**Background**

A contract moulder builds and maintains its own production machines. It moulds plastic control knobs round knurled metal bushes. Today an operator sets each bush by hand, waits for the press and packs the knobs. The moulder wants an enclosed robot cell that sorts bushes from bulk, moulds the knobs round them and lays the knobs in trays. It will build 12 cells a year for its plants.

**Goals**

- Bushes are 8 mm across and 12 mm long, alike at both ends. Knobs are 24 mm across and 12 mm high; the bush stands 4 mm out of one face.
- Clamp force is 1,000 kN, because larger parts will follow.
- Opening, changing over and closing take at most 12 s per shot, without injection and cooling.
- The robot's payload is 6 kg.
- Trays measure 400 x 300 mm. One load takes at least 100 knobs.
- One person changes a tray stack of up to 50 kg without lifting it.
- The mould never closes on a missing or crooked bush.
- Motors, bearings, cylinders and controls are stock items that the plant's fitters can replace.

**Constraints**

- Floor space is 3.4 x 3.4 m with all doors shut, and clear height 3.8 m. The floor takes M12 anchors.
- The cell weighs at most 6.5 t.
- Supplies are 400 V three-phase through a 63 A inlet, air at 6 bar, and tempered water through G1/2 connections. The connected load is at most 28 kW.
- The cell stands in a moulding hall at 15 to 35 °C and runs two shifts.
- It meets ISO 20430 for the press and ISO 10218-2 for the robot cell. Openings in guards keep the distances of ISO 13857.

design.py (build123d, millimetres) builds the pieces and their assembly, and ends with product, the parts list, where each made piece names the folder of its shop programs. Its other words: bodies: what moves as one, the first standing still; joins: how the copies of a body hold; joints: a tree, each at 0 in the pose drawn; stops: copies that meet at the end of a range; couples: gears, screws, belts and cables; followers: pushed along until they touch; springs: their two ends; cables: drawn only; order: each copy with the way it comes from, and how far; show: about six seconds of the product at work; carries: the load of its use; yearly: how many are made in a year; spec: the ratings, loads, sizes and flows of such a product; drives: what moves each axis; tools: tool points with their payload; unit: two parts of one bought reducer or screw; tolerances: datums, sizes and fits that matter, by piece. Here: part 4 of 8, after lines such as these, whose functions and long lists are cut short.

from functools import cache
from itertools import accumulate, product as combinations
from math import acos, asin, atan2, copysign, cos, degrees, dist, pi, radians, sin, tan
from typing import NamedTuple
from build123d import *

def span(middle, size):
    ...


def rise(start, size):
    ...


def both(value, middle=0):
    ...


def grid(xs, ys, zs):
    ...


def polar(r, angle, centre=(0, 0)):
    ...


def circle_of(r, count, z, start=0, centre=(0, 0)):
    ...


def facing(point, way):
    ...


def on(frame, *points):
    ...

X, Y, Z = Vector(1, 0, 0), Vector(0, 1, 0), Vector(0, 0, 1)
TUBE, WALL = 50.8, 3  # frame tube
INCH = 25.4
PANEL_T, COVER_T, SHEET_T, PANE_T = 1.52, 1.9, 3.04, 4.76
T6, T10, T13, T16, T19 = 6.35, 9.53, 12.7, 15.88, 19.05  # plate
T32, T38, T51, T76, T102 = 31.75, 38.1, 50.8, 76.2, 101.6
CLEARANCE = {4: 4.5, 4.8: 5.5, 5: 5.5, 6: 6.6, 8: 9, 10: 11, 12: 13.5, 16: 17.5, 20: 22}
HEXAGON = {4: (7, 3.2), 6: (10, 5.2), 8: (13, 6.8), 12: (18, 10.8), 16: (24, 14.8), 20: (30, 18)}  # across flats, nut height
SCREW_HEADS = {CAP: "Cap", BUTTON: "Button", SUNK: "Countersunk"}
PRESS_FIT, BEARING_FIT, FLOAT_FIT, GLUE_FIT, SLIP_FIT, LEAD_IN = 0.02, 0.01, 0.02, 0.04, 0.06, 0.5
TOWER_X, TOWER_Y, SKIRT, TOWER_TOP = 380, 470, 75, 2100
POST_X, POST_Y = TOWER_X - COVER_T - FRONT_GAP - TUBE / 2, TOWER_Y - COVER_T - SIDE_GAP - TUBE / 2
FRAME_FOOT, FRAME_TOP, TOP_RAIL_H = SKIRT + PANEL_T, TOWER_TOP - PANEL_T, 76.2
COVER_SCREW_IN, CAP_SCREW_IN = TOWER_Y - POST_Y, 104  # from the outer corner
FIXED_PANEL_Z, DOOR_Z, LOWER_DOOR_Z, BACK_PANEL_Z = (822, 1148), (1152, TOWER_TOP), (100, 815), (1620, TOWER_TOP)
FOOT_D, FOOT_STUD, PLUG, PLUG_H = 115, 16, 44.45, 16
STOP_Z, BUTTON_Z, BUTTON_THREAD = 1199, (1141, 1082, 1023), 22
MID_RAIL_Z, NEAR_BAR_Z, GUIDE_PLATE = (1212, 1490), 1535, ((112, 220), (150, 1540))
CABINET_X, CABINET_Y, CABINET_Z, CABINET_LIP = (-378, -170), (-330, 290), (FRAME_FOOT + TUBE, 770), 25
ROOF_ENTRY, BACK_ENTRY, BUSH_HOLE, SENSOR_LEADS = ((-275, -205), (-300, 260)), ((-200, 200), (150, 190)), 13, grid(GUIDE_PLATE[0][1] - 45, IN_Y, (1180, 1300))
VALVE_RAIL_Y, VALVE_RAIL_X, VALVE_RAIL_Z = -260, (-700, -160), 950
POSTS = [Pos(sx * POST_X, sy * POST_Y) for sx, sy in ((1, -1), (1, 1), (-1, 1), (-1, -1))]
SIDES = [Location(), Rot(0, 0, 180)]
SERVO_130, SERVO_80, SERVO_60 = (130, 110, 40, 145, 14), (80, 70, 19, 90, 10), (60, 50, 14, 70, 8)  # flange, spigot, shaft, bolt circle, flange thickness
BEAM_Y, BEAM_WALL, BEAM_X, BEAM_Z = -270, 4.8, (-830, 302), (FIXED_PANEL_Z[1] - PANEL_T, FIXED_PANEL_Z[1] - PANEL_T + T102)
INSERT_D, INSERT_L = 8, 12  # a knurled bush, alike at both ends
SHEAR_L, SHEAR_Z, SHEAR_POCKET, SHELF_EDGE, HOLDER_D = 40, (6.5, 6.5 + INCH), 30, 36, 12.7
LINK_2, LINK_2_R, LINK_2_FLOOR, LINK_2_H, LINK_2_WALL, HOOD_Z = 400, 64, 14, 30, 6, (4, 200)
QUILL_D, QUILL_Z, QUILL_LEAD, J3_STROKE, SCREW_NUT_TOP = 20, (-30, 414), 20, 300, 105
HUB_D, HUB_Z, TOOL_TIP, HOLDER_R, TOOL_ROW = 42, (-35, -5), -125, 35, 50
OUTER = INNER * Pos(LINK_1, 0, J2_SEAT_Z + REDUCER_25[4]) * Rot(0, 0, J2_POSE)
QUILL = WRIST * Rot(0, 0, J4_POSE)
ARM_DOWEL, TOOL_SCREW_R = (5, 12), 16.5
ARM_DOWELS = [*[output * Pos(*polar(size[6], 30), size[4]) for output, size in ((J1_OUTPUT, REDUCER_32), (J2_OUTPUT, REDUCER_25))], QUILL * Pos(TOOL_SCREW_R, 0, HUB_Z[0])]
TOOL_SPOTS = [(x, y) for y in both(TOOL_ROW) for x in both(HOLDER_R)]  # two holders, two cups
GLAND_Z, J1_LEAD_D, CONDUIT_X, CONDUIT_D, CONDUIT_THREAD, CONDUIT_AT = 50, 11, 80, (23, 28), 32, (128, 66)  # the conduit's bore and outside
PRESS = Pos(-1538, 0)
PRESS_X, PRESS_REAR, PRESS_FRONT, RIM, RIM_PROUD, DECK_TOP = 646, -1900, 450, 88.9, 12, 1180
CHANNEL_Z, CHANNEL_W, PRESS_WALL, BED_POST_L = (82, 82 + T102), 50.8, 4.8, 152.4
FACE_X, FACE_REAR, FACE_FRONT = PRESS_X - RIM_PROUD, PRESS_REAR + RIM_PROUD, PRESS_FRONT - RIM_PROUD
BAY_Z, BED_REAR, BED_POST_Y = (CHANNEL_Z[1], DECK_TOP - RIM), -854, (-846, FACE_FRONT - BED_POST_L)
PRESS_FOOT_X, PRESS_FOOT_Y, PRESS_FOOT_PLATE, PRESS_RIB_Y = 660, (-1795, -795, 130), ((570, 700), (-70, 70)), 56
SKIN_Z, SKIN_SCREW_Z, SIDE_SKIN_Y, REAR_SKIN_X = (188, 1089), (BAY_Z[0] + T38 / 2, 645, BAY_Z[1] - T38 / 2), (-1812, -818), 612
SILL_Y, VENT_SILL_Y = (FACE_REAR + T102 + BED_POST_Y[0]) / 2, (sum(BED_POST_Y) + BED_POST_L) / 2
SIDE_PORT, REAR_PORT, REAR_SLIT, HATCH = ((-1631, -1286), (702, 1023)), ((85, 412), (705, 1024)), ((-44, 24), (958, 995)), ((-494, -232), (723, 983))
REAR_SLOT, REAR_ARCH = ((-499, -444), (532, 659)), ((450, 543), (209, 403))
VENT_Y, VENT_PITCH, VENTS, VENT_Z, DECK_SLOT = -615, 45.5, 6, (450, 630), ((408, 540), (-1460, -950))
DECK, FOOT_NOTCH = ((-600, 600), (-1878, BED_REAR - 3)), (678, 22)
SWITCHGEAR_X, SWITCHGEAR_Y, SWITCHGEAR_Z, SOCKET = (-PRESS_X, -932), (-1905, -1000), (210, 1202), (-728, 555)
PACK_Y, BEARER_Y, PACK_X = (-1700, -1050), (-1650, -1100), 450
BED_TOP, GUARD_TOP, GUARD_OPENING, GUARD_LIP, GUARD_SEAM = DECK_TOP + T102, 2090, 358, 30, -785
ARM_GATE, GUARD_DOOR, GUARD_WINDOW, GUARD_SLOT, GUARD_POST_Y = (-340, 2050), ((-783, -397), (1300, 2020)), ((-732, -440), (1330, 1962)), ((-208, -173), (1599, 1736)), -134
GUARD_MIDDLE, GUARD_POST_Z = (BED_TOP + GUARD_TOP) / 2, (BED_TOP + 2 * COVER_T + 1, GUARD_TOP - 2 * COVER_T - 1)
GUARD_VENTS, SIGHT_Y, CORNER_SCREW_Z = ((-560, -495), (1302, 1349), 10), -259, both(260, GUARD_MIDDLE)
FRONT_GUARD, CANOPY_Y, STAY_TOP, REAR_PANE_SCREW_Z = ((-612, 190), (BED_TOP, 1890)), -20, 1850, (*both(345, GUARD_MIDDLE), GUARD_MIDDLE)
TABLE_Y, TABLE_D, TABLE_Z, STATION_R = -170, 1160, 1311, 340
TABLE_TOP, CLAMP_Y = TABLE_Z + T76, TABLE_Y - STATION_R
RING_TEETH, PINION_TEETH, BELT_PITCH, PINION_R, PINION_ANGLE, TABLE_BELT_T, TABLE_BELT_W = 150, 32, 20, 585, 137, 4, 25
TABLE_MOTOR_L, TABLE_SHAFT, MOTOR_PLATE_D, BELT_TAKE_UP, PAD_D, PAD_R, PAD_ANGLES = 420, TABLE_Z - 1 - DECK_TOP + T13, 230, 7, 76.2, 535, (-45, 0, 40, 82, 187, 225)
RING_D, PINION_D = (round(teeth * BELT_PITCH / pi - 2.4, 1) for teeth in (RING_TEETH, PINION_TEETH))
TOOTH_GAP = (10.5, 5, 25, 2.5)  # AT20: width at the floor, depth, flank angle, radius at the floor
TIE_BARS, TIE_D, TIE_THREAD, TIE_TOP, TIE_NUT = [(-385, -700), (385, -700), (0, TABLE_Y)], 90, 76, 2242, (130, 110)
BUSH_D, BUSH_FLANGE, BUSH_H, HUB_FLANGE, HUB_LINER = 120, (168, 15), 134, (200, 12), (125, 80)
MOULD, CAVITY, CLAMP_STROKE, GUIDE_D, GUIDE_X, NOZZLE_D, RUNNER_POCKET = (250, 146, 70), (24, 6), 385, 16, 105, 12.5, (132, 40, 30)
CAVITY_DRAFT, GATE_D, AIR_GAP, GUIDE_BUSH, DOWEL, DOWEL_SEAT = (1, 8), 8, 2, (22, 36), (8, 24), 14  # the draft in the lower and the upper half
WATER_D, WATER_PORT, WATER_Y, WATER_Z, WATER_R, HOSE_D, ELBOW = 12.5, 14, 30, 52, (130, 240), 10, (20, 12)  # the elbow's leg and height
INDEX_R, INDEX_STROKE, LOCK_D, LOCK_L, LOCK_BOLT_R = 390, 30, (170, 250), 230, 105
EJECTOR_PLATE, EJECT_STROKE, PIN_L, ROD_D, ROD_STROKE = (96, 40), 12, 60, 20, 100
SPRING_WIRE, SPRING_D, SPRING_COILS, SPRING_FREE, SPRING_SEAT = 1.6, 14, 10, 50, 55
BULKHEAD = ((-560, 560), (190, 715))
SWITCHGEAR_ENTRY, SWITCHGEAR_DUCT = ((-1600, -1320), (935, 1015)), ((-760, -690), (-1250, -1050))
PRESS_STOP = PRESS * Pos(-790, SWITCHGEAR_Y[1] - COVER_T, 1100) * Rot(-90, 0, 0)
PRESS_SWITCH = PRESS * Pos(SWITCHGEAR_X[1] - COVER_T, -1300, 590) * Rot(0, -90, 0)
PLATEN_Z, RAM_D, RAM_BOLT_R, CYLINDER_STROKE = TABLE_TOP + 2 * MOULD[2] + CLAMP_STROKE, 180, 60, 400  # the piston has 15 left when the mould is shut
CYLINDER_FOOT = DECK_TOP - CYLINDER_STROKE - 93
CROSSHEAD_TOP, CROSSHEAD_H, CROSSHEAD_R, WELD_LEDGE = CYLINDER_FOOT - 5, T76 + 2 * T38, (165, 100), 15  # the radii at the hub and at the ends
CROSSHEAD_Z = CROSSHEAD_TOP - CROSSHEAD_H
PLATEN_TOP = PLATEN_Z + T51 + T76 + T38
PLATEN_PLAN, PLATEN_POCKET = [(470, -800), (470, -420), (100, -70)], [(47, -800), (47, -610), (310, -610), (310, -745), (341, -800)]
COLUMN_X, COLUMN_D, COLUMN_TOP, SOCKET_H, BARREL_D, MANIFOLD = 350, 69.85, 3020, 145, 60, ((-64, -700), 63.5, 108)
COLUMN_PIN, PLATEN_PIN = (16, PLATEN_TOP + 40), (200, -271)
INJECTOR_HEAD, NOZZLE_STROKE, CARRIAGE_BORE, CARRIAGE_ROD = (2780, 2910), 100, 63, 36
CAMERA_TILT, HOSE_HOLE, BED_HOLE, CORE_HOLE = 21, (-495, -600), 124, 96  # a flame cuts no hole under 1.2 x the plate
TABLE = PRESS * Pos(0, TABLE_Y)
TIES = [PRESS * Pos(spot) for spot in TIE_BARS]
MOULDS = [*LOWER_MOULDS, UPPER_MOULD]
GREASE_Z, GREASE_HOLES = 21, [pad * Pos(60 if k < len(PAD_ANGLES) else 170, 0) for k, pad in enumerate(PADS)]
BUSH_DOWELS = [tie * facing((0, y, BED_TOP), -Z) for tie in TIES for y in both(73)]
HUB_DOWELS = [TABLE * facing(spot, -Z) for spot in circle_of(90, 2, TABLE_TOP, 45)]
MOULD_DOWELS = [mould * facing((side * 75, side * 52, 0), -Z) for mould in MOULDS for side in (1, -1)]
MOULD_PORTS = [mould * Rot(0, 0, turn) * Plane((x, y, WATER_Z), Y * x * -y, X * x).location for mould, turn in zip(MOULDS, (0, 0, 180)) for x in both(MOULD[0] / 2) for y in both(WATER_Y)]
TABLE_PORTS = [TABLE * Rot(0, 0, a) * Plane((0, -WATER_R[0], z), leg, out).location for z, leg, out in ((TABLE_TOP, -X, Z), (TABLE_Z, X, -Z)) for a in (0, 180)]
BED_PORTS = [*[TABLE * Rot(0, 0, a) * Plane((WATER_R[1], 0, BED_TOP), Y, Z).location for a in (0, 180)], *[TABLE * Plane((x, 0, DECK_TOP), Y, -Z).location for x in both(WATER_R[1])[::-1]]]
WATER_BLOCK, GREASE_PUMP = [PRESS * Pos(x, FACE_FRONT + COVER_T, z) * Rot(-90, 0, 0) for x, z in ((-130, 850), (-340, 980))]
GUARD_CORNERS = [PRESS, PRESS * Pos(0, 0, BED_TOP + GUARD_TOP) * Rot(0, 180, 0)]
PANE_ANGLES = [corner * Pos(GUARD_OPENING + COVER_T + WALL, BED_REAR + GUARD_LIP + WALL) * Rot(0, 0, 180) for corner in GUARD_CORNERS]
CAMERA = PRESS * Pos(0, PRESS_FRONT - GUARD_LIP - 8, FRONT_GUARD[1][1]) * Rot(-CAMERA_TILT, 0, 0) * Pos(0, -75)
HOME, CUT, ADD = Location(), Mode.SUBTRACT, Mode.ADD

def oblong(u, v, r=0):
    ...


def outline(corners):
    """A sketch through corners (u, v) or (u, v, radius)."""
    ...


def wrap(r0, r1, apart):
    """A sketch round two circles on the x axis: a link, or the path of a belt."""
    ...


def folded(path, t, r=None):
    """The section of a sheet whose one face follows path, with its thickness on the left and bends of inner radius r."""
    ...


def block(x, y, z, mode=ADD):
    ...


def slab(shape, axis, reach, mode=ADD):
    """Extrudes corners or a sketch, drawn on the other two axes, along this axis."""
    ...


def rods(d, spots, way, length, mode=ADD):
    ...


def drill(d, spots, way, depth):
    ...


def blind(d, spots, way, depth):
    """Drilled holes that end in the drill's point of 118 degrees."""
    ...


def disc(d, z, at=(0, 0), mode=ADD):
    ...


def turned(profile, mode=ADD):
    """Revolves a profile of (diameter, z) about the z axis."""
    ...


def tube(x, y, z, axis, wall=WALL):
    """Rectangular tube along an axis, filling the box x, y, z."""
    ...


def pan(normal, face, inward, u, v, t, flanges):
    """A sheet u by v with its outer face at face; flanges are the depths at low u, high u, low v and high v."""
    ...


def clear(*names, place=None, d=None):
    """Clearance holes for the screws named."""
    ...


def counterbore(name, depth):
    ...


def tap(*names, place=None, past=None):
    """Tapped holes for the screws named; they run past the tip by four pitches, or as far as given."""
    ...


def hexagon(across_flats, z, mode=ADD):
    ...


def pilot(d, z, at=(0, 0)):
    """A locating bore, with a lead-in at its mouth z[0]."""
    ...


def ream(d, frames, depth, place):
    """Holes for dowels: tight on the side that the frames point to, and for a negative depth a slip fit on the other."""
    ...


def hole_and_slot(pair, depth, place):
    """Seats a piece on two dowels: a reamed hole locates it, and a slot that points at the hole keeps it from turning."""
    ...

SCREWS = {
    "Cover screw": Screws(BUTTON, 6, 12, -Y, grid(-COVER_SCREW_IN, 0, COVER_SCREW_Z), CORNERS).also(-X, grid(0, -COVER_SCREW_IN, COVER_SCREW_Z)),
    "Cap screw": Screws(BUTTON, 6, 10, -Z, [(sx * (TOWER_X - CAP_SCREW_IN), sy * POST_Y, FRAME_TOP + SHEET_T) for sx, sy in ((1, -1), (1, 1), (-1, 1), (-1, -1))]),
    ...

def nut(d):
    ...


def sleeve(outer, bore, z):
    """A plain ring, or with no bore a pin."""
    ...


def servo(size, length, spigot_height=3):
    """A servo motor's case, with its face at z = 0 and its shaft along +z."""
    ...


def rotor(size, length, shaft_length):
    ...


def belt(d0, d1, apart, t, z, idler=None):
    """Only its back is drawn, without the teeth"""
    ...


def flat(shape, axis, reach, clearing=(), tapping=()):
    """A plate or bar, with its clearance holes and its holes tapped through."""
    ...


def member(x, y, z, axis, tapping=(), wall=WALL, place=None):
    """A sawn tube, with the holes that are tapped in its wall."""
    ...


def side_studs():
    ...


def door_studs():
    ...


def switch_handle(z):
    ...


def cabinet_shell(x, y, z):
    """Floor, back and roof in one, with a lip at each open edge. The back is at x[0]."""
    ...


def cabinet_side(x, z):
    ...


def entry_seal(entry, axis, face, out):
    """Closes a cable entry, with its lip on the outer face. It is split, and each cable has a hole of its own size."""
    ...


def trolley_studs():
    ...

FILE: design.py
def make_hood():
    with BuildPart() as part:
        slab(wrap(LINK_2_R + PANEL_T, LINK_2_R + PANEL_T, LINK_2), "z", HOOD_Z)
        slab(wrap(LINK_2_R, LINK_2_R, LINK_2), "z", HOOD_Z, CUT)
        block(span(LINK_2 / 2, 0.6), (0, 2 * LINK_2_R), HOOD_Z, CUT)  # welded seam
        clear("Hood screw", place=OUTER)
    return part.part


def make_hood_top():
    z = rise(HOOD_Z[1], -PANEL_T)
    with BuildPart() as part:
        slab(wrap(LINK_2_R, LINK_2_R, LINK_2), "z", z)
        for x, d in ((CONDUIT_X, CONDUIT_THREAD + 0.5), (LINK_2 - 45, BUSH_HOLE), (LINK_2, 26)):
            disc(d, z, (x, 0), CUT)
    return part.part


def make_tool_hub():
    low, high = HUB_Z
    bore = QUILL_D + SLIP_FIT / 2
    with BuildPart() as part:
        turned([(11, low), (HUB_D - 1, low), (HUB_D, low + 0.5), (HUB_D, high - 0.5), (HUB_D - 1, high), (bore + 2 * LEAD_IN, high), (bore, high - LEAD_IN), (bore, QUILL_Z[0]), (11, QUILL_Z[0])])
        tap("Tool screw")
        tap("Hub screw", past=3)
        ream(ARM_DOWEL[0], ARM_DOWELS[2:], 8, QUILL)
    return part.part

def make_tool_plate():
    """The holders stand in one row and the cups in another, so that the idle pair hangs beside the mould. The slots set them to its pitch."""
    z = rise(HUB_Z[0] - T6, T10)
    with BuildPart() as part:
        slab([(sx * x, sy * y, 8) for sx, sy in ((1, 1), (-1, 1), (-1, -1), (1, -1)) for x, y in [(28, 20), (HOLDER_R + 14, TOOL_ROW - 8), (HOLDER_R + 14, TOOL_ROW + 10)][::sx * sy]], "z", z)
        with BuildSketch(Plane.XY.offset(z[0])):
            with Locations(*TOOL_SPOTS):
                SlotCenterToCenter(8, CLEARANCE[5])
        extrude(amount=T10, mode=CUT)
        pilot(HUB_D + SLIP_FIT, (z[1], HUB_Z[0]))
        disc(BUSH_HOLE, z, mode=CUT)
        ream(ARM_DOWEL[0], ARM_DOWELS[2:], -T6, QUILL)
        clear("Tool screw")
    return part.part


def make_insert_holder():
    """Vacuum, fed through the bore at its side, holds an insert in the socket."""
    top = HUB_Z[0] - T6
    with BuildPart() as part:
        disc(HOLDER_D, (TOOL_TIP, top))
        blind(INSERT_D + 0.2, [(0, 0, TOOL_TIP)], Z, 5)
        turned([(0, TOOL_TIP), (INSERT_D + 3.2, TOOL_TIP), (INSERT_D + 0.2, TOOL_TIP + 1.5), (0, TOOL_TIP + 1.5)], CUT)  # lead-in
        blind(3.5, [(0, 0, TOOL_TIP)], Z, 32)
        drill(5, [(0, 0, top)], -Z, 14)
        blind(3, [(-8, 0, TOOL_TIP + 26)], X, 8)
    return part.part


def make_suction_cup():
    top = HUB_Z[0] - T6
    with BuildPart() as part:
        turned([(5, top), (14, top), (14, top - 40), (8, top - 40), (8, TOOL_TIP + 20), (18, TOOL_TIP + 15), (11, TOOL_TIP + 10), (22, TOOL_TIP + 3), (20, TOOL_TIP + 3), (0, TOOL_TIP + 8), (0, top - 12), (5, top - 12)])
    return part.part


# Press frame and skin

SKIN_SCREWS = ["End skin screw", "Side skin screw", "Fixing screw"]


def channel_section(web, tip):
    low, high = CHANNEL_Z
    inside = web + copysign(T6, tip - web)
    return [(web, low), (tip, low), (tip, low + T6), (inside, low + T6), (inside, high - T6), (tip, high - T6), (tip, high), (web, high)]


def make_long_channel():
    return flat(channel_section(FACE_X - CHANNEL_W, FACE_X), "y", span(0, FACE_FRONT - FACE_REAR))


def make_end_channel():
    half = (FACE_FRONT - FACE_REAR) / 2
    return flat(channel_section(half - CHANNEL_W, half), "y", both(FACE_X - CHANNEL_W))


def make_pack_bearer():
    return member(both(FACE_X - CHANNEL_W), span(0, TUBE), rise(CHANNEL_Z[1], -TUBE), "x", ["Pack bolt"], PRESS_WALL, PRESS * Pos(0, BEARER_Y[0]))


def make_press_foot_plate():
    with BuildPart() as part:
        slab(oblong(*PRESS_FOOT_PLATE, 6), "z", rise(CHANNEL_Z[0], -T19))
        disc(20, rise(CHANNEL_Z[0], -T19), (PRESS_FOOT_X, 0), CUT)
        slab(oblong(rise(FOOT_NOTCH[0], 50), span(0, FOOT_NOTCH[1]), 8), "z", rise(CHANNEL_Z[0], -T19), CUT)
    return part.part


def make_press_rib():
    (low, high), web, tip, out = CHANNEL_Z, FACE_X - CHANNEL_W + T6, FACE_X + 0.4, PRESS_FOOT_PLATE[0][1] - 2
    return flat([(web, low + T6 + 0.4), (tip, low + T6 + 0.4), (tip, low), (out, low), (out, low + 12), (tip + 16, low + 50, 20), (tip + 12, high - T6 - 0.4), (web, high - T6 - 0.4)], "y", span(0, T10))


def make_press_mount():
    with BuildPart() as part:
        turned([(0, 0), (124, 0), (124, 8), (116, 36), (40, 42), (40, 50), (20, 50), (20, 150), (0, 150)])
    return part.part


def make_mount_nut():
    """Locks the mount against its plate"""
    with BuildPart() as part:
        hexagon(HEXAGON[20][0], (0, 10))
        disc(20, (0, 10), mode=CUT)
    return part.part


def press_post(side, y):
    """Each post has the holes of the panels that meet on it."""
    return member(rise(side * FACE_X, -side * T102), y, BAY_Z, "z", SKIN_SCREWS, PRESS_WALL)


def make_rear_post():
    return press_post(1, rise(FACE_REAR, T102))


def make_far_rear_post():
    return press_post(-1, rise(FACE_REAR, T102))


def make_bed_post():
    return press_post(1, rise(BED_POST_Y[0], BED_POST_L))


def make_far_bed_post():
    return press_post(-1, rise(BED_POST_Y[0], BED_POST_L))


def make_front_post():
    return press_post(1, rise(BED_POST_Y[1], BED_POST_L))


def make_far_front_post():
    return press_post(-1, rise(BED_POST_Y[1], BED_POST_L))


def sill(length, screwed=True):
    """Lies along y, with its outer face at x = 0."""
    with BuildPart() as part:
        tube((-TUBE, 0), span(0, length), span(0, T38), "y")
        if screwed:
            drill(6, [(0, 0, 0)], -X, 2 * WALL)
        else:
            tap("Fixing screw", place=PRESS * Pos(FACE_X, VENT_SILL_Y, BAY_Z[1] - T38 / 2))
    return part.part


def make_side_sill():
    return sill(BED_POST_Y[0] - FACE_REAR - T102)


def make_rear_sill():
    return sill(2 * (FACE_X - T102))


def make_vent_sill():
    return sill(BED_POST_Y[1] - BED_POST_Y[0] - BED_POST_L, False)


def rim_side(side):
    """Mitred at both ends."""
    outer, inner = side * PRESS_X, side * (PRESS_X - RIM)
    with BuildPart() as part:
        tube((inner, outer), (PRESS_REAR, PRESS_FRONT), rise(DECK_TOP, -RIM), "y", PRESS_WALL)
        slab([(outer, PRESS_REAR), (outer, PRESS_FRONT), (inner, PRESS_FRONT - RIM), (inner, PRESS_REAR + RIM)], "z", rise(DECK_TOP, -RIM), Mode.INTERSECT)
        clear("Bed bolt")
        tap("Switchgear screw", "Press deck screw")
    return part.part


def make_near_rim():
    return rim_side(1)


def make_far_rim():
    return rim_side(-1)


def make_nut_bar():
    """Slides into a rim from its mitre, and takes the bed's bolts"""
    return flat(oblong(span(PRESS_X - RIM / 2, T38), (-650, PRESS_FRONT - RIM - 5)), "z", rise(DECK_TOP - PRESS_WALL, -T16), tapping=["Bed bolt"])


def make_end_rim():
    half = (PRESS_FRONT - PRESS_REAR) / 2
    with BuildPart() as part:
        tube(both(PRESS_X), rise(half, -RIM), rise(DECK_TOP, -RIM), "x", PRESS_WALL)
        slab([(-PRESS_X, half), (PRESS_X, half), (PRESS_X - RIM, half - RIM), (RIM - PRESS_X, half - RIM)], "z", rise(DECK_TOP, -RIM), Mode.INTERSECT)
    return part.part


def make_cross_rim():
    return member(both(PRESS_X - RIM), span(BED_REAR - 2, RIM), rise(DECK_TOP, -RIM), "x", ["Earth screw"], PRESS_WALL, PRESS)


def make_press_deck():
    """Screwed on, so that the power pack goes in after the frame is coated, and can be serviced."""
    z = rise(DECK_TOP, SHEET_T)
    with BuildPart() as part:
        slab(oblong(*DECK, 6), "z", z)
        slab(oblong(*DECK_SLOT, 3), "z", z, CUT)
        clear("Press deck screw")
    return part.part


def make_deck_lip():
    (x, _), (y0, y1) = DECK_SLOT
    return flat(oblong((y0, y1 - 20), rise(DECK_TOP, -32)), "x", rise(x - 1, -SHEET_T))


def make_rear_skin():
    (x0, x1), (z0, z1) = REAR_ARCH
    y = rise(FACE_REAR, -COVER_T)
    with BuildPart() as part:
        slab(oblong(both(REAR_SKIN_X), SKIN_Z), "y", y)
        for cut in (oblong(*REAR_PORT, 35), oblong(*REAR_SLIT, 2), oblong(*REAR_SLOT, 27), oblong(*[(a + 24, b - 24) for a, b in HATCH], 10), [(x0, z0, 2), (x1, z0, 2), (x1, z1, 46), (x0, z1, 46)]):
            slab(cut, "y", y, CUT)
        clear("End skin screw")
        tap("Hatch screw")
    return part.part


def make_hatch():
    return flat(oblong(*HATCH, 8), "y", rise(FACE_REAR - COVER_T, -SHEET_T), ["Hatch screw"])


def make_side_skin():
    with BuildPart() as part:
        slab(oblong(SIDE_SKIN_Y, SKIN_Z), "x", rise(FACE_X, COVER_T))
        slab(oblong(*SIDE_PORT, 30), "x", rise(FACE_X, COVER_T), CUT)
        clear("Side skin screw")
    return part.part


def make_front_skin():
    with BuildPart() as part:
        slab(oblong(both(REAR_SKIN_X), SKIN_Z), "y", rise(FACE_FRONT, COVER_T))
        for x, _, z in on(PRESS.inverse(), WATER_BLOCK.position, GREASE_PUMP.position):
            slab(oblong(span(x, 100), span(z, 40), 15), "y", rise(FACE_FRONT, COVER_T), CUT)
        clear("End skin screw", "Service screw", place=PRESS)
    return part.part


def make_water_block():
    """Takes the flow and return of the works' mould heater, G1/2, and feeds the table and the upper mould"""
    with BuildPart() as part:
        block(span(0, 160), span(0, 60), (0, 3))
        block(span(0, 120), span(0, 100), (0, 55))
        rods(24, grid(both(30), 0, 55), Z, 25)  # a flow regulator for each circuit
        drill(21, grid(both(30), 50, 28), -Y, 16)
        clear("Service screw")
    return part.part


def make_grease_pump():
    """Its divider doses each slide pad in turn"""
    with BuildPart() as part:
        block(span(0, 160), span(0, 60), (0, 3))
        block(span(0, 120), span(0, 90), (0, 110))
        rods(90, [(0, -45, 62)], -Y, 130)
        clear("Service screw")
    return part.part


def make_water_elbow():
    leg, high = ELBOW
    with BuildPart() as part:
        disc(WATER_PORT, (-9, 0))
        hexagon(17, (0, 4))
        disc(15, (4, high + 8))
        rods(15, [(0, 0, high)], X, leg)
        disc(8, (-9, high), mode=CUT)
        drill(HOSE_D, [(leg, 0, high)], -X, leg)
    return part.part


def water_way(frames, place, length):
    """Drilled passages, with a tapped port at each end; the frames point outward."""
    for frame in frames:
        with Locations(place.inverse() * frame):
            for d, depth in ((WATER_D, length), (WATER_PORT, 14)):
                Cylinder(d / 2, depth, align=(Align.CENTER, Align.CENTER, Align.MAX), mode=CUT)


def make_vent_skin():
    """Its slots are narrow enough to keep fingers short of the crosshead"""
    ys = [VENT_Y + k * VENT_PITCH for k in range(VENTS)]
    with BuildPart() as part:
        slab(oblong((BED_POST_Y[0] + BED_POST_L + 1, BED_POST_Y[1] - 1), (BAY_Z[0] + 12, BAY_Z[1] - 12)), "x", span(0, COVER_T))
        for y in ys:
            slab(oblong(span(y, 10), VENT_Z, 4.5), "x", both(COVER_T), CUT)
    return part.part


def make_bulkhead():
    """Keeps a hand that comes in by the ports away from the crosshead."""
    return flat(oblong(*BULKHEAD), "y", rise(BED_POST_Y[0], -COVER_T))


def make_switchgear_shell():
    with BuildPart() as part:
        cabinet_shell(SWITCHGEAR_X, SWITCHGEAR_Y, SWITCHGEAR_Z)
        slab(oblong(*SWITCHGEAR_ENTRY, 15), "x", both(5, -PRESS_X), CUT)
        slab(oblong(*SWITCHGEAR_DUCT, 15), "z", both(5, SWITCHGEAR_Z[0]), CUT)
        clear("Switchgear screw", "Controller screw")
        clear("Earth screw", place=PRESS)
        tap("Switchgear lid screw")
    return part.part


def make_entry_grommet():
    return entry_seal(SWITCHGEAR_ENTRY, "x", PRESS.position.X - PRESS_X, 1)


def make_duct_grommet():
    return entry_seal(([PRESS.position.X + x for x in SWITCHGEAR_DUCT[0]], SWITCHGEAR_DUCT[1]), "z", SWITCHGEAR_Z[0], -1)


def make_bumper():
    with BuildPart() as part:
        turned([(0, 0), (20, 0), (16.8, -10), (0, -10)])
    return part.part


def make_shell_nut():
    return nut(6)


def make_switchgear_side():
    with BuildPart() as part:
        slab(cabinet_side(SWITCHGEAR_X, SWITCHGEAR_Z), "y", (0, COVER_T))
        drill(BUTTON_THREAD + 0.5, [((PRESS.inverse() * PRESS_STOP).position.X, 0, PRESS_STOP.position.Z)], Y, COVER_T)
    return part.part


def make_socket_side():
    with BuildPart() as part:
        slab(cabinet_side(SWITCHGEAR_X, SWITCHGEAR_Z), "y", rise(SWITCHGEAR_Y[0] + COVER_T, COVER_T))
        drill(30, [(SOCKET[0], SWITCHGEAR_Y[0], SOCKET[1])], Y, 10)
        tap("Socket screw")
    return part.part


def make_switchgear_lid():
    with BuildPart() as part:
        slab(oblong(SWITCHGEAR_Y, SWITCHGEAR_Z, 4), "x", rise(SWITCHGEAR_X[1], -COVER_T))
        drill(BUTTON_THREAD + 0.5, [(PRESS.inverse() * PRESS_SWITCH).position], X, COVER_T)
        clear("Switchgear lid screw")
    return part.part


def make_switch_handle():
    """Its shaft works the press's main switch from outside, and its handle takes a padlock"""
    with BuildPart() as part:
        switch_handle(0)
        disc(BUTTON_THREAD, (-14, 0))
        block(span(0, 8), span(0, 8), (-95, 0))
    return part.part


def make_press_controller():
    back = -PRESS_X - COVER_T
    with BuildPart() as part:
        block(rise(back, -3), (-1700, -1200), (375, 900))
        for z, depth in (((410, 620), 210), ((650, 760), 110), ((790, 870), 90)):
            block(rise(back, -depth), (-1690, -1210), z)
        with Locations(PRESS.inverse() * PRESS_SWITCH):
            Box(8.2, 8.2, 200, mode=CUT)  # takes the handle's shaft
        clear("Controller screw")
    return part.part


def make_mains_socket():
    (x, z), face = SOCKET, SWITCHGEAR_Y[0] + COVER_T
    with BuildPart() as part:
        slab(oblong(span(x, 112), span(z, 84), 6), "y", rise(face, -5))
        slab([(face - 5, z - 40), (face - 5, z + 40), (face - 50, z + 40, 8), (face - 85, z - 5, 8), (face - 85, z - 40)], "x", span(x, 82))
        rods(62, [(x, face - 46, z - 30)], Vector(0, -0.25, -1), 135)
        clear("Socket screw")
    return part.part


def make_power_pack():
    foot, middle = CHANNEL_Z[1], sum(PACK_Y) / 2
    with BuildPart() as part:
        block(both(PACK_X + 45), PACK_Y, rise(foot, 8))
        slab(oblong(both(PACK_X), PACK_Y, 20), "z", (foot, 660))
        rods(290, [(-400, middle, 795)], X, 480)  # motor
        rods(170, [(80, middle, 795)], X, 220)  # pump
        block((150, 380), (PACK_Y[1] - 200, PACK_Y[1] - 30), (660, 820))  # valves
        clear("Pack bolt")
    return part.part


# Table and clamp

def make_bed():
    """Bed, table and platen are cut from plate that is bought ground flat"""
    z = (DECK_TOP, BED_TOP)
    with BuildPart() as part:
        slab(oblong(both(PRESS_X), (BED_REAR, PRESS_FRONT), 5), "z", z)
        for spot in (*TIE_BARS, polar(PINION_R, PINION_ANGLE, (0, TABLE_Y)), HOSE_HOLE):
            disc(BED_HOLE, z, spot, CUT)
        disc(ROD_D + 2, z, (0, TABLE_Y + STATION_R), CUT)
        disc(ROD_D + SLIP_FIT / 2, z, (INDEX_R, TABLE_Y), CUT)
        drill(11, on(PRESS.inverse(), *[hole.position for hole in GREASE_HOLES]), -Z, T102)
        water_way(BED_PORTS, PRESS, T102)
        ream(DOWEL[0], BUSH_DOWELS, DOWEL_SEAT, PRESS)
        clear("Bed bolt")
        tap("Bush screw", "Pad screw", "Motor plate screw", "Cylinder bolt", "Ejector bolt", "Rod lock bolt", "Guard screw", "Stay bolt", place=PRESS)
    return part.part


def make_tie_bush():
    """The front one is the table's pivot too."""
    (flange, high), top, bore = BUSH_FLANGE, BED_TOP + BUSH_H, TIE_D + 0.1
    with BuildPart() as part:
        turned([(bore + 2, BED_TOP), (flange - 1, BED_TOP), (flange, BED_TOP + 0.5), (flange, BED_TOP + high), (BUSH_D, BED_TOP + high), (BUSH_D, top - 1), (BUSH_D - 2, top), (bore + 2, top), (bore, top - 1), (bore, BED_TOP + 1)])
        clear("Bush screw")
        ream(DOWEL[0], BUSH_DOWELS[:2], -high, TIES[0])
    return part.part


def make_slide_pad():
    """Grease comes in at its side, and wells up round the screw's head."""
    top = TABLE_Z - BED_TOP
    with BuildPart() as part:
        turned([(CLEARANCE[8], 0), (PAD_D - 2, 0), (PAD_D - 1, 0.5), (PAD_D - 1, top - 1), (PAD_D - 3, top), (16, top), (16, 16), (CLEARANCE[8], 16)])
        drill(4, [(0, 0, GREASE_Z)], X, PAD_D)
    return part.part


def make_table():
    with BuildPart() as part:
        disc(TABLE_D, (TABLE_Z, TABLE_TOP))
        disc(154, (TABLE_Z, TABLE_TOP), mode=CUT)
        drill(ROD_D + 2, grid(0, both(STATION_R), TABLE_Z), Z, T76)
        drill(GUIDE_BUSH[0] - PRESS_FIT, grid(both(INDEX_R), 0, TABLE_Z), Z, GUIDE_BUSH[1] + 4)
        water_way(TABLE_PORTS, TABLE, T76)
        ream(DOWEL[0], HUB_DOWELS + MOULD_DOWELS[:4], DOWEL_SEAT, TABLE)
        tap("Table hub screw", "Belt ring screw", "Mould bolt", place=TABLE)
    return part.part


def make_table_hub():
    (flange, high), bore = HUB_FLANGE, HUB_LINER[0] - 2 * PRESS_FIT
    with BuildPart() as part:
        turned([(bore + 2, TABLE_Z), (150, TABLE_Z), (151, TABLE_Z + 0.5), (151, TABLE_TOP), (flange, TABLE_TOP), (flange, TABLE_TOP + high - 1), (flange - 2, TABLE_TOP + high), (bore + 2, TABLE_TOP + high),
                (bore, TABLE_TOP + high - 1), (bore, TABLE_Z + 1)])
        clear("Table hub screw")
        ream(DOWEL[0], HUB_DOWELS, -high, TABLE)
    return part.part


def make_hub_liner():
    return sleeve(HUB_LINER[0], BUSH_D + SLIP_FIT, rise(TABLE_Z + 4, HUB_LINER[1]))


def make_dowel():
    return dowel(*DOWEL)


def make_table_collar():
    low, bore = TABLE_TOP + HUB_FLANGE[1] + 0.2, BUSH_D + 0.1
    with BuildPart() as part:
        turned([(bore + 2, low), (151, low), (152, low + 0.5), (152, low + 16), (151, low + 16.5), (bore + 2, low + 16.5), (bore, low + 15.5), (bore, low + 1)])
        tap("Collar screw", place=TABLE, past=1)
    return part.part


def toothed(d, teeth):
    """A sketch of a pulley for a belt AT20."""
    floor, depth, flank, r = TOOTH_GAP
    mouth = floor / 2 + (depth + 1) * tan(radians(flank))
    with BuildSketch(mode=Mode.PRIVATE) as sketch:
        Circle(d / 2)
        with PolarLocations(d / 2, teeth):
            add(outline([(1, -mouth), (1, mouth), (-depth, floor / 2, r), (-depth, -floor / 2, r)]), mode=CUT)
    return sketch.sketch


def make_belt_ring():
    z = rise(TABLE_Z, -INCH)
    with BuildPart() as part:
        slab(toothed(RING_D, RING_TEETH), "z", z)
        disc(856, z, mode=CUT)
        clear("Belt ring screw")
    return part.part


def make_table_pinion():
    """The flanges and the hub's clamp screws are not drawn"""
    z = rise(TABLE_SHAFT, -TABLE_BELT_W - 1)
    with BuildPart() as part:
        slab(toothed(PINION_D, PINION_TEETH), "z", z)
        disc(SERVO_130[2], z, mode=CUT)
    return part.part


def make_table_belt():
    return belt(RING_D, PINION_D, PINION_R, TABLE_BELT_T, rise(TABLE_Z - 1, -TABLE_BELT_W))


def make_table_motor_plate():
    """Its slots set the belt's tension."""
    with BuildPart() as part:
        with BuildSketch():
            Circle(MOTOR_PLATE_D / 2)
            Circle(SERVO_130[1] / 2 + 0.25, mode=CUT)
            with Locations(*SCREWS["Motor plate screw"].spots):
                SlotCenterToCenter(2 * BELT_TAKE_UP, CLEARANCE[12], mode=CUT)
        extrude(amount=T13)
        tap("Table motor screw")
    return part.part


def make_table_motor():
    return servo(SERVO_130, TABLE_MOTOR_L, 110)


def make_table_rotor():
    return rotor(SERVO_130, TABLE_MOTOR_L, TABLE_SHAFT)


def mould_half(draft):
    """A block with its parting face up and two water ways along it: its two cavities are the halves of two knobs."""
    (length, width, high), (d, depth) = MOULD, CAVITY
    slab(oblong(span(0, length), span(0, width), 6), "z", (0, high))
    with Locations(*grid(both(HOLDER_R), 0, high - depth / 2)):
        Cone(d / 2 - depth * tan(radians(draft)), d / 2, depth, mode=CUT)
    water_way(MOULD_PORTS[:4], MOULDS[0], length)
    hole_and_slot(MOULD_DOWELS[:2], DOWEL_SEAT, MOULDS[0])
    clear("Mould bolt")
    counterbore("Mould bolt", 12)


def make_lower_mould():
    """An insert stands on each ejector pin. A knob shrinks on to the steel between its two pegs, and so stays in this half."""
    floor = MOULD[2] - CAVITY[1]
    with BuildPart() as part:
        mould_half(CAVITY_DRAFT[0])
        slab(oblong(*[span(0, size + 4) for size in EJECTOR_PLATE], 10), "z", (0, T13 + EJECT_STROKE), CUT)
        drill(INSERT_D + SLIP_FIT / 2, grid(both(HOLDER_R), 0, 0), Z, floor)
        with Locations(*grid(both(HOLDER_R), 0, floor - 0.75)):
            Cone((INSERT_D + SLIP_FIT / 2) / 2, (INSERT_D + SLIP_FIT / 2) / 2 + 1.5, 1.5, mode=CUT)  # leads the insert in
        blind(3, grid(both(HOLDER_R), both(8.5), floor), -Z, 4)
        drill(GUIDE_BUSH[0] - PRESS_FIT, grid(both(GUIDE_X), 0, 0), Z, MOULD[2])
        disc(SPRING_D + 1, (0, SPRING_SEAT), mode=CUT)
    return part.part


def make_guide_bush():
    """For the moulds' guide pins and the table's index pin; its mouth is at z = 0."""
    (outer, length), bore = GUIDE_BUSH, GUIDE_D + SLIP_FIT / 2
    with BuildPart() as part:
        turned([(bore + 3, 0), (outer, 0), (outer, 1 - length), (outer - 1, -length), (bore, -length), (bore, -2.5)])
    return part.part


def make_ejector_plate():
    with BuildPart() as part:
        slab(oblong(*[span(0, size) for size in EJECTOR_PLATE], 8), "z", (0, T13))
        drill(INSERT_D - PRESS_FIT, grid(both(HOLDER_R), 0, 0), Z, T13)
    return part.part


def dowel(d, length):
    with BuildPart() as part:
        turned([(0, 0), (0.8 * d, 0), (d, 0.1 * d), (d, length - 0.1 * d), (0.8 * d, length), (0, length)])
    return part.part


def make_ejector_pin():
    return dowel(INSERT_D, PIN_L)


def make_ejector_spring():
    return sleeve(SPRING_D, SPRING_D - 2 * SPRING_WIRE, (0, SPRING_SEAT - T13))


def small_cylinder(stroke):
    with BuildPart() as part:
        slab(oblong(span(0, 64), span(0, 64), 4), "z", (-stroke - 70, 0))
        slab(oblong(span(0, 64), span(0, 116), 4), "z", (-16, 0))
        disc(2 * ROD_D, (-stroke - 50, -30), mode=CUT)
        disc(ROD_D + SLIP_FIT, (-30, 0), mode=CUT)
        clear("Ejector bolt")
    return part.part


def make_ejector_cylinder():
    return small_cylinder(ROD_STROKE)


def make_index_cylinder():
    return small_cylinder(INDEX_STROKE)


def make_index_pin():
    """The bed guides it. At each station its tapered nose enters a bush in the table, and the servo lets go."""
    foot, tip = -INDEX_STROKE - 50, TABLE_Z - 4 - DECK_TOP
    with BuildPart() as part:
        turned([(0, foot), (2 * ROD_D - SLIP_FIT, foot), (2 * ROD_D - SLIP_FIT, foot + 20), (ROD_D, foot + 20), (ROD_D, tip - INDEX_STROKE + 2), (GUIDE_D, tip - INDEX_STROKE + 2),
                (GUIDE_D, tip - 10), (GUIDE_D - 4, tip), (0, tip)])
    return part.part


def make_ejector_rod():
    """Drawn back, it clears the table."""
    with BuildPart() as part:
        disc(ROD_D, (-ROD_STROKE - 50, TABLE_TOP + EJECT_STROKE - ROD_STROKE - DECK_TOP))
        disc(2 * ROD_D - SLIP_FIT, rise(-ROD_STROKE - 50, 20))
    return part.part


def make_upper_mould():
    """Its cavities have the more draft, and let go first. The nozzles stand in air, and touch it only at their gates."""
    with BuildPart() as part:
        mould_half(CAVITY_DRAFT[1])
        length, width, depth = RUNNER_POCKET
        slab(oblong(span(0, length), span(0, width), 10), "z", (0, depth), CUT)
        blind(NOZZLE_D + 2 * AIR_GAP, grid(both(HOLDER_R), 0, 0), Z, MOULD[2] - CAVITY[1] - 6)
        drill(GATE_D, grid(both(HOLDER_R), 0, 0), Z, MOULD[2])
        drill(10.5, [(0, 0, depth / 2)], Y, MOULD[1])  # the heater's lead
        drill(GUIDE_D - PRESS_FIT, grid(both(GUIDE_X), 0, 0), Z, MOULD[2])
    return part.part


def make_hot_runner():
    """Takes the melt from the barrel's nozzle to a gate in each cavity. Each nozzle centres in its gate and slides on the manifold,
    which grows by 0.15 between them when hot; the three are drawn as one"""
    length, width, depth = RUNNER_POCKET
    with BuildPart() as part:
        slab(oblong(span(0, length - 4), span(0, width - 4), 8), "z", (2, depth - 2))
        rods(12, grid((-52, 0, 52), 0, 0), Z, depth)
        rods(NOZZLE_D, grid(both(HOLDER_R), 0, 2), Z, MOULD[2] - CAVITY[1] - 10)
        rods(GATE_D - PRESS_FIT, grid(both(HOLDER_R), 0, 2), Z, MOULD[2] - CAVITY[1] - 2)
    return part.part


def make_guide_pin():
    return dowel(GUIDE_D, 50)


def make_tie_bar():
    shoulder, foot = CROSSHEAD_TOP, CROSSHEAD_Z - TIE_NUT[1] - 8
    with BuildPart() as part:
        turned([(0, foot), (TIE_THREAD, foot), (TIE_THREAD, shoulder), (TIE_D - 2, shoulder), (TIE_D, shoulder + 3), (TIE_D, PLATEN_Z), (TIE_THREAD, PLATEN_Z), (TIE_THREAD, TIE_TOP - 4), (TIE_THREAD - 8, TIE_TOP), (0, TIE_TOP)])
    return part.part


def make_tie_nut():
    d, high = TIE_NUT
    with BuildPart() as part:
        turned([(TIE_THREAD, 0), (d - 4, 0), (d - 4, high - 24), (d, high - 24), (d, high - 3), (d - 6, high), (TIE_THREAD, high)])
        drill(18, circle_of(d / 2 - 3, 8, 0, 10), Z, high - 24)
    return part.part


def platen_layer(z, rear=(), hole=TIE_THREAD + 4):
    """The three-cornered outline of the platen, with the holes for the tie bars and the barrel. Its nuts are tightened with the mould shut, which lines it up."""
    half = [(x, y, 4) for x, y in rear] + [(x, y, 25) for x, y in PLATEN_PLAN]
    slab(half + [(-x, y, r) for x, y, r in half[::-1]], "z", z)
    for spot in (*TIE_BARS, (0, CLAMP_Y)):
        disc(hole, z, spot, CUT)


def crosshead_layer(z, inset, hole):
    """Three arms about the ram. Two plates and a core are joined all round by deep bevel welds, and stress relieved; at 1 MN they bear 86 N/mm2."""
    ends = [(x, y - CLAMP_Y) for x, y in TIE_BARS]
    with BuildPart() as part:
        with BuildSketch(Plane.XY.offset(z[0])) as plan:
            for x, y in ends:
                add(wrap(*[r - inset for r in CROSSHEAD_R], dist((x, y), (0, 0))), rotation=degrees(atan2(y, x)))
            fillet(plan.vertices().sort_by_distance((0, 0, 0))[:3], 80 + inset)
        extrude(amount=z[1] - z[0])
        for end in ends:
            disc(hole, z, end, CUT)
        clear("Ram bolt")
    return part.part


def make_crosshead():
    return crosshead_layer(rise(CROSSHEAD_Z, T38), 0, TIE_THREAD + 4)


def make_crosshead_core():
    return crosshead_layer(rise(CROSSHEAD_Z + T38, T76), WELD_LEDGE, CORE_HOLE)


def make_rod_lock():
    """Springs clamp it on the front tie bar, and hold the platen up whenever the press stops or a guard is open"""
    with BuildPart() as part:
        disc(LOCK_D[0], rise(DECK_TOP, -LOCK_L))
        disc(LOCK_D[1], rise(DECK_TOP, -25))
        disc(TIE_D + 0.4, rise(DECK_TOP, -LOCK_L), mode=CUT)
        clear("Rod lock bolt")
    return part.part


def make_platen_face():
    with BuildPart() as part:
        platen_layer(rise(PLATEN_Z, T51))
        tap("Mould bolt", place=PRESS)
        ream(DOWEL[0], MOULD_DOWELS[4:], DOWEL_SEAT, PRESS)
    return part.part


def make_platen_core():
    with BuildPart() as part:
        platen_layer(rise(PLATEN_Z + T51, T76), PLATEN_POCKET, CORE_HOLE)
    return part.part


def make_platen_back():
    with BuildPart() as part:
        platen_layer(rise(PLATEN_TOP, -T38))
        tap("Manifold bolt", place=PRESS)
        drill(DOWEL[0] - PRESS_FIT, [(*PLATEN_PIN, PLATEN_TOP)], -Z, 14)
    return part.part


def make_platen_pin():
    return dowel(DOWEL[0], 45)


def make_clamp_cylinder():
    with BuildPart() as part:
        disc(296, (CYLINDER_FOOT, DECK_TOP))
        slab(oblong(span(0, 420), span(0, 300), 20), "z", rise(DECK_TOP, -50))
        disc(250, (CYLINDER_FOOT + 28, DECK_TOP - 20), mode=CUT)
        disc(RAM_D + 0.1, (CYLINDER_FOOT, DECK_TOP - 20), mode=CUT)
        clear("Cylinder bolt")
    return part.part


def make_clamp_ram():
    with BuildPart() as part:
        disc(RAM_D, (CROSSHEAD_TOP, DECK_TOP - 20))
        disc(250 - 0.1, (CYLINDER_FOOT + 28 + CYLINDER_STROKE, DECK_TOP - 20))
        tap("Ram bolt", past=4)
    return part.part


def make_column_socket():
    top, bore = PLATEN_TOP + SOCKET_H, COLUMN_D + 0.15
    with BuildPart() as part:
        turned([(bore + 2, PLATEN_TOP), (T102, PLATEN_TOP), (T102, top - 2), (T102 - 4, top), (bore + 2, top), (bore, top - 1), (bore, PLATEN_TOP + 1)])
        drill(COLUMN_PIN[0] - PRESS_FIT, [(0, -T102, COLUMN_PIN[1])], Y, 2 * T102)
    return part.part


def make_guide_column():
    with BuildPart() as part:
        disc(COLUMN_D, (PLATEN_TOP, COLUMN_TOP))
        drill(COLUMN_PIN[0] + SLIP_FIT / 2, [(0, -COLUMN_D, COLUMN_PIN[1])], Y, 2 * COLUMN_D)
        drill(20, [(0, 0, COLUMN_TOP)], -Z, 40)
    return part.part


def make_column_pin():
    return dowel(COLUMN_PIN[0], 100)


def carriage_bore():
    """The ends of a carriage cylinder's bore. With the nozzle seated, its piston has 5 left."""
    return rise(COLUMN_TOP + 35, NOZZLE_STROKE + 30)


def make_carriage_rod():
    piston = rise(carriage_bore()[0] + NOZZLE_STROKE, 25)
    with BuildPart() as part:
        disc(20, rise(COLUMN_TOP, -30))
        disc(CARRIAGE_ROD, (COLUMN_TOP, piston[0]))
        disc(CARRIAGE_BORE - SLIP_FIT, piston)
    return part.part

def make_injection_unit():
    """Nozzle, heated barrel in its shroud, crosshead, two injection cylinders, screw motor and hopper. A carriage cylinder over each column
    presses the nozzle on the hot runner, or lifts it off. Above 2430 it is"""
    head = INJECTOR_HEAD
    with BuildPart() as part:
        for z, size in ((PLATEN_TOP + 38, 122), (PLATEN_TOP + 150, 112), (PLATEN_TOP + 260, 88), (PLATEN_TOP + 340, 84)):
            with BuildSketch(Plane.XY.offset(z)):
                RectangleRounded(size, size, 6)
        loft(ruled=True)
        slab(oblong(span(0, 84), span(0, 84), 6), "z", (PLATEN_TOP + 340, head[0]))
        slab(oblong(both(COLUMN_X - 60), span(0, 130), 10), "z", (PLATEN_TOP + 3, PLATEN_TOP + 38))
        turned([(0, PLATEN_Z), (14, PLATEN_Z), (30, PLATEN_Z + 30), (BARREL_D, PLATEN_Z + 45), (BARREL_D, PLATEN_TOP + 3), (0, PLATEN_TOP + 3)])
        slab(oblong(both(COLUMN_X + 70), span(0, 180), 60), "z", head)
        rods(130, grid(both(195), 0, head[1]), Z, 280)
        rods(190, [(0, 0, head[1])], Z, 400)
        rods(70, [(0, 60, head[0] + 50)], Vector(0, 1, 0.5), 250)
        with Locations((0, 270, head[1])):
            Cone(55, 160, 200, align=(Align.CENTER, Align.CENTER, Align.MIN))
        disc(320, rise(head[1] + 200, 180), (0, 270))
        for x in both(COLUMN_X):
            disc(100, (head[1], carriage_bore()[1] + 20), (x, 0))
            disc(COLUMN_D + 0.1, (head[0], COLUMN_TOP + 10), (x, 0), CUT)
            disc(CARRIAGE_ROD + SLIP_FIT, (COLUMN_TOP, carriage_bore()[0]), (x, 0), CUT)
            disc(CARRIAGE_BORE, carriage_bore(), (x, 0), CUT)
        drill(12, grid((-270, -45, 45, 270), -65, PLATEN_TOP + 18), Y, 15)
        drill(10, [(65, 15, PLATEN_TOP + 50)], -X, 18)
    return part.part


def make_manifold():
    (x, y), size, high = MANIFOLD
    with BuildPart() as part:
        block(span(x, size), span(y, size), rise(PLATEN_TOP, high))
        for across, z in ((-16, 40), (16, 65), (-16, 90)):
            blind(11.5, [(x + across, y - size / 2, PLATEN_TOP + z)], Y, 24)
            blind(11.5, [(x + size / 2, y - across, PLATEN_TOP + z)], -X, 24)
        clear("Manifold bolt")
    return part.part


def make_rear_pane():
    """The opening is too close to the platen and the table for a light curtain, so a fixed pane closes it"""
    return flat(oblong(both(GUARD_OPENING - 2), (BED_TOP + 4, GUARD_TOP), 4), "y", rise(BED_REAR + GUARD_LIP, -T6), ["Rear pane screw"])


def make_pane_angle():
    leg = 28.575
    with BuildPart() as part:
        slab([(0, 0), (leg, 0), (leg, WALL), (WALL, WALL), (WALL, leg), (0, leg)], "z", GUARD_POST_Z)
        tap("Rear pane screw", place=PANE_ANGLES[0])
    return part.part


def make_corner_post():
    """Welded to a side guard and screwed to a corner, it ties the guards into one box"""
    return member(rise(PRESS_X - COVER_T, -T38), rise(GUARD_SEAM + 1, -T38), GUARD_POST_Z, "z", ["Corner screw"])


def make_guard_stay():
    """Welded to the outside of a guard and bolted to the bed's edge, it takes a person's lean"""
    with BuildPart() as part:
        tube(span(0, T38), (0, T38), (DECK_TOP + 3, STAY_TOP), "z")
        clear("Stay bolt")
    return part.part


def make_canopy():
    """Keeps an arm from reaching over the front guard to the robot. Its rear edge is turned down to stiffen it"""
    front, top, bend = PRESS_FRONT + PANE_T, GUARD_TOP + PANE_T, 2 * PANE_T
    with BuildPart() as part:
        block(both(PRESS_X), (CANOPY_Y + bend + PANE_T, front - bend - PANE_T), (GUARD_TOP, top))
        slab(folded([(CANOPY_Y + 30, top), (CANOPY_Y, top), (CANOPY_Y, top - 50)], PANE_T, bend), "x", both(PRESS_X - GUARD_LIP - 5))
        slab(folded([(front, STAY_TOP + 8), (front, top), (front - 30, top)], PANE_T, bend), "x", FRONT_GUARD[0])
        drill(BUSH_HOLE, [(0, PRESS_FRONT, CAMERA_LEAD[1].Z)], Y, PANE_T)
        clear("Canopy screw")
    return part.part


def make_guard_corner():
    with BuildPart() as part:
        pan("y", BED_REAR, 1, (GUARD_OPENING, PRESS_X), (BED_TOP, GUARD_TOP), COVER_T, (GUARD_LIP, GUARD_SEAM - 1 - BED_REAR, GUARD_LIP, GUARD_LIP))
        for place in GUARD_CORNERS:
            clear("Guard screw", place=place)
        clear("Corner screw")
    return part.part


def side_guard(side):
    pan("x", side * PRESS_X, -side, (GUARD_SEAM + 1, PRESS_FRONT), (BED_TOP, GUARD_TOP), COVER_T, (GUARD_LIP - 8, 0, GUARD_LIP, GUARD_LIP))
    clear("Guard screw")
    clear("Canopy screw")


def make_near_guard():
    """The arm reaches in under its header, which clears the loop of tubes over the raised quill"""
    with BuildPart() as part:
        side_guard(1)
        slab([(ARM_GATE[0], DECK_TOP), (PRESS_FRONT + 10, DECK_TOP), (PRESS_FRONT + 10, ARM_GATE[1]), (*ARM_GATE, 20)], "x", both(50, PRESS_X), CUT)
        tap("Guard door screw")
        clear("Gate stop")
    return part.part


def make_far_guard():
    with BuildPart() as part:
        side_guard(-1)
        slab(oblong(*GUARD_SLOT, 3), "x", both(5, -PRESS_X), CUT)
        for z in GUARD_VENTS[1]:
            slab(oblong(GUARD_VENTS[0], span(z, GUARD_VENTS[2]), 3), "x", both(5, -PRESS_X), CUT)
        tap("Sight pane screw")
    return part.part


def make_sight_pane():
    """Closes the far guard's sight slot from inside."""
    return flat(oblong((SIGHT_Y, GUARD_POST_Y - TUBE / 2 - 1), (BED_TOP + 20, GUARD_TOP - 20), 3), "x", rise(COVER_T - PRESS_X, PANE_T), ["Sight pane screw"])


def make_guard_post():
    return member(rise(COVER_T - PRESS_X, TUBE), span(GUARD_POST_Y, TUBE), GUARD_POST_Z, "z")


def make_guard_door():
    with BuildPart() as part:
        slab(oblong(*GUARD_DOOR, 3), "x", rise(PRESS_X, COVER_T))
        slab(oblong(*GUARD_WINDOW, 25), "x", rise(PRESS_X, COVER_T), CUT)
        clear("Guard door screw")
    return part.part


def make_stop_nut():
    return nut(8)


def make_front_guard():
    with BuildPart() as part:
        pan("y", PRESS_FRONT, -1, *FRONT_GUARD, COVER_T, [GUARD_LIP] * 4)
        clear("Guard screw")
        clear("Canopy screw")
        tap("Bracket screw")
    return part.part


def make_camera_bracket():
    knee = (PRESS_FRONT - GUARD_LIP - 8, FRONT_GUARD[1][1])
    with BuildPart() as part:
        slab(folded([polar(122, 180 - CAMERA_TILT, knee), knee, (PRESS_FRONT - 4, knee[1])], SHEET_T), "x", span(0, 90))
        with Locations(PRESS.inverse() * CAMERA):
            Cylinder(18, 4 * SHEET_T, mode=CUT)
        clear("Bracket screw", "Camera screw", place=PRESS)
    return part.part


def make_camera():
    with BuildPart() as part:
        block(span(0, 76), span(0, 44), rise(SHEET_T, 5))
        slab(oblong(span(0, 44), span(0, 44), 4), "z", rise(SHEET_T, 55))
        disc(32, (-28, SHEET_T))
        clear("Camera screw")
    return part.part


def make_ring_light():
    with BuildPart() as part:
        disc(90, (-20, 0))
        disc(46, (-20, 0), mode=CUT)
        tap("Camera screw", past=1.5)
    return part.part


# Where the copies stand

def at(place, *names):
    return {name: [place] for name in names}


def piece_of(name):
    """Screws of a size that has several uses are one piece, named for that size; the earth screws are kept apart."""
    if name in SCREWS and name != "Earth screw" and sum(other[:3] == SCREWS[name][:3] for other in SCREWS.values()) > 1:
        standard, d, length = SCREWS[name][:3]
        return f"{SCREW_HEADS[standard]} screw M{d}x{length}"
    return name


@cache
def uses(piece):
    return [name for name in PLACES if piece_of(name) == piece]


def copies(name, piece):
    return [place * piece for use in uses(name) for place in PLACES[use]]


STUDS = [side * facing(spot, Y) for side in SIDES for spot in side_studs()] + [facing(spot, -X) for spot in door_studs() + trolley_studs()]
PLACES = {
    "Tower post": [POSTS[0], *POSTS[2:]],
    "Lock post": [POSTS[1]],
    "Foot plug": [post * Pos(0, 0, FRAME_FOOT) for post in POSTS],
    "Tower foot": POSTS,
    "Foot nut": [post * Pos(0, 0, FRAME_FOOT - HEXAGON[FOOT_STUD][1]) for post in POSTS],
    "Bottom side rail": SIDES,
    "Top side rail": SIDES,
    "Top cross rail": SIDES,
    "Cross rail": [Pos(x, 0, z + up * -TUBE / 2) * Rot(0, 90 - 90 * up, 0) for x, z, up in (
        (POST_X, FIXED_PANEL_Z[0] + PANEL_T, -1), (POST_X, BEAM_Z[0], 1), (-POST_X, CABINET_Z[0], 1), (-POST_X, CABINET_Z[1], -1),
        (-POST_X, VALVE_RAIL_Z, 1), (-POST_X, BEAM_Z[0], 1), (-POST_X, BACK_PANEL_Z[0] + PANEL_T, -1))],
    "Mid rail": [Pos(0, 0, z) for z in MID_RAIL_Z],
    "Side block": [Pos(sx * (TOWER_X - COVER_SCREW_IN), sy * (TOWER_Y - COVER_T)) * Rot(0, 0, 90 - 90 * sy) for sx, sy in ((1, -1), (1, 1), (-1, 1), (-1, -1))],
    "Front block": [Pos(sx * (TOWER_X - COVER_T), sy * POST_Y) * Rot(0, 0, -90 * sx) for sx, sy in ((1, -1), (1, 1), (-1, 1), (-1, -1))],
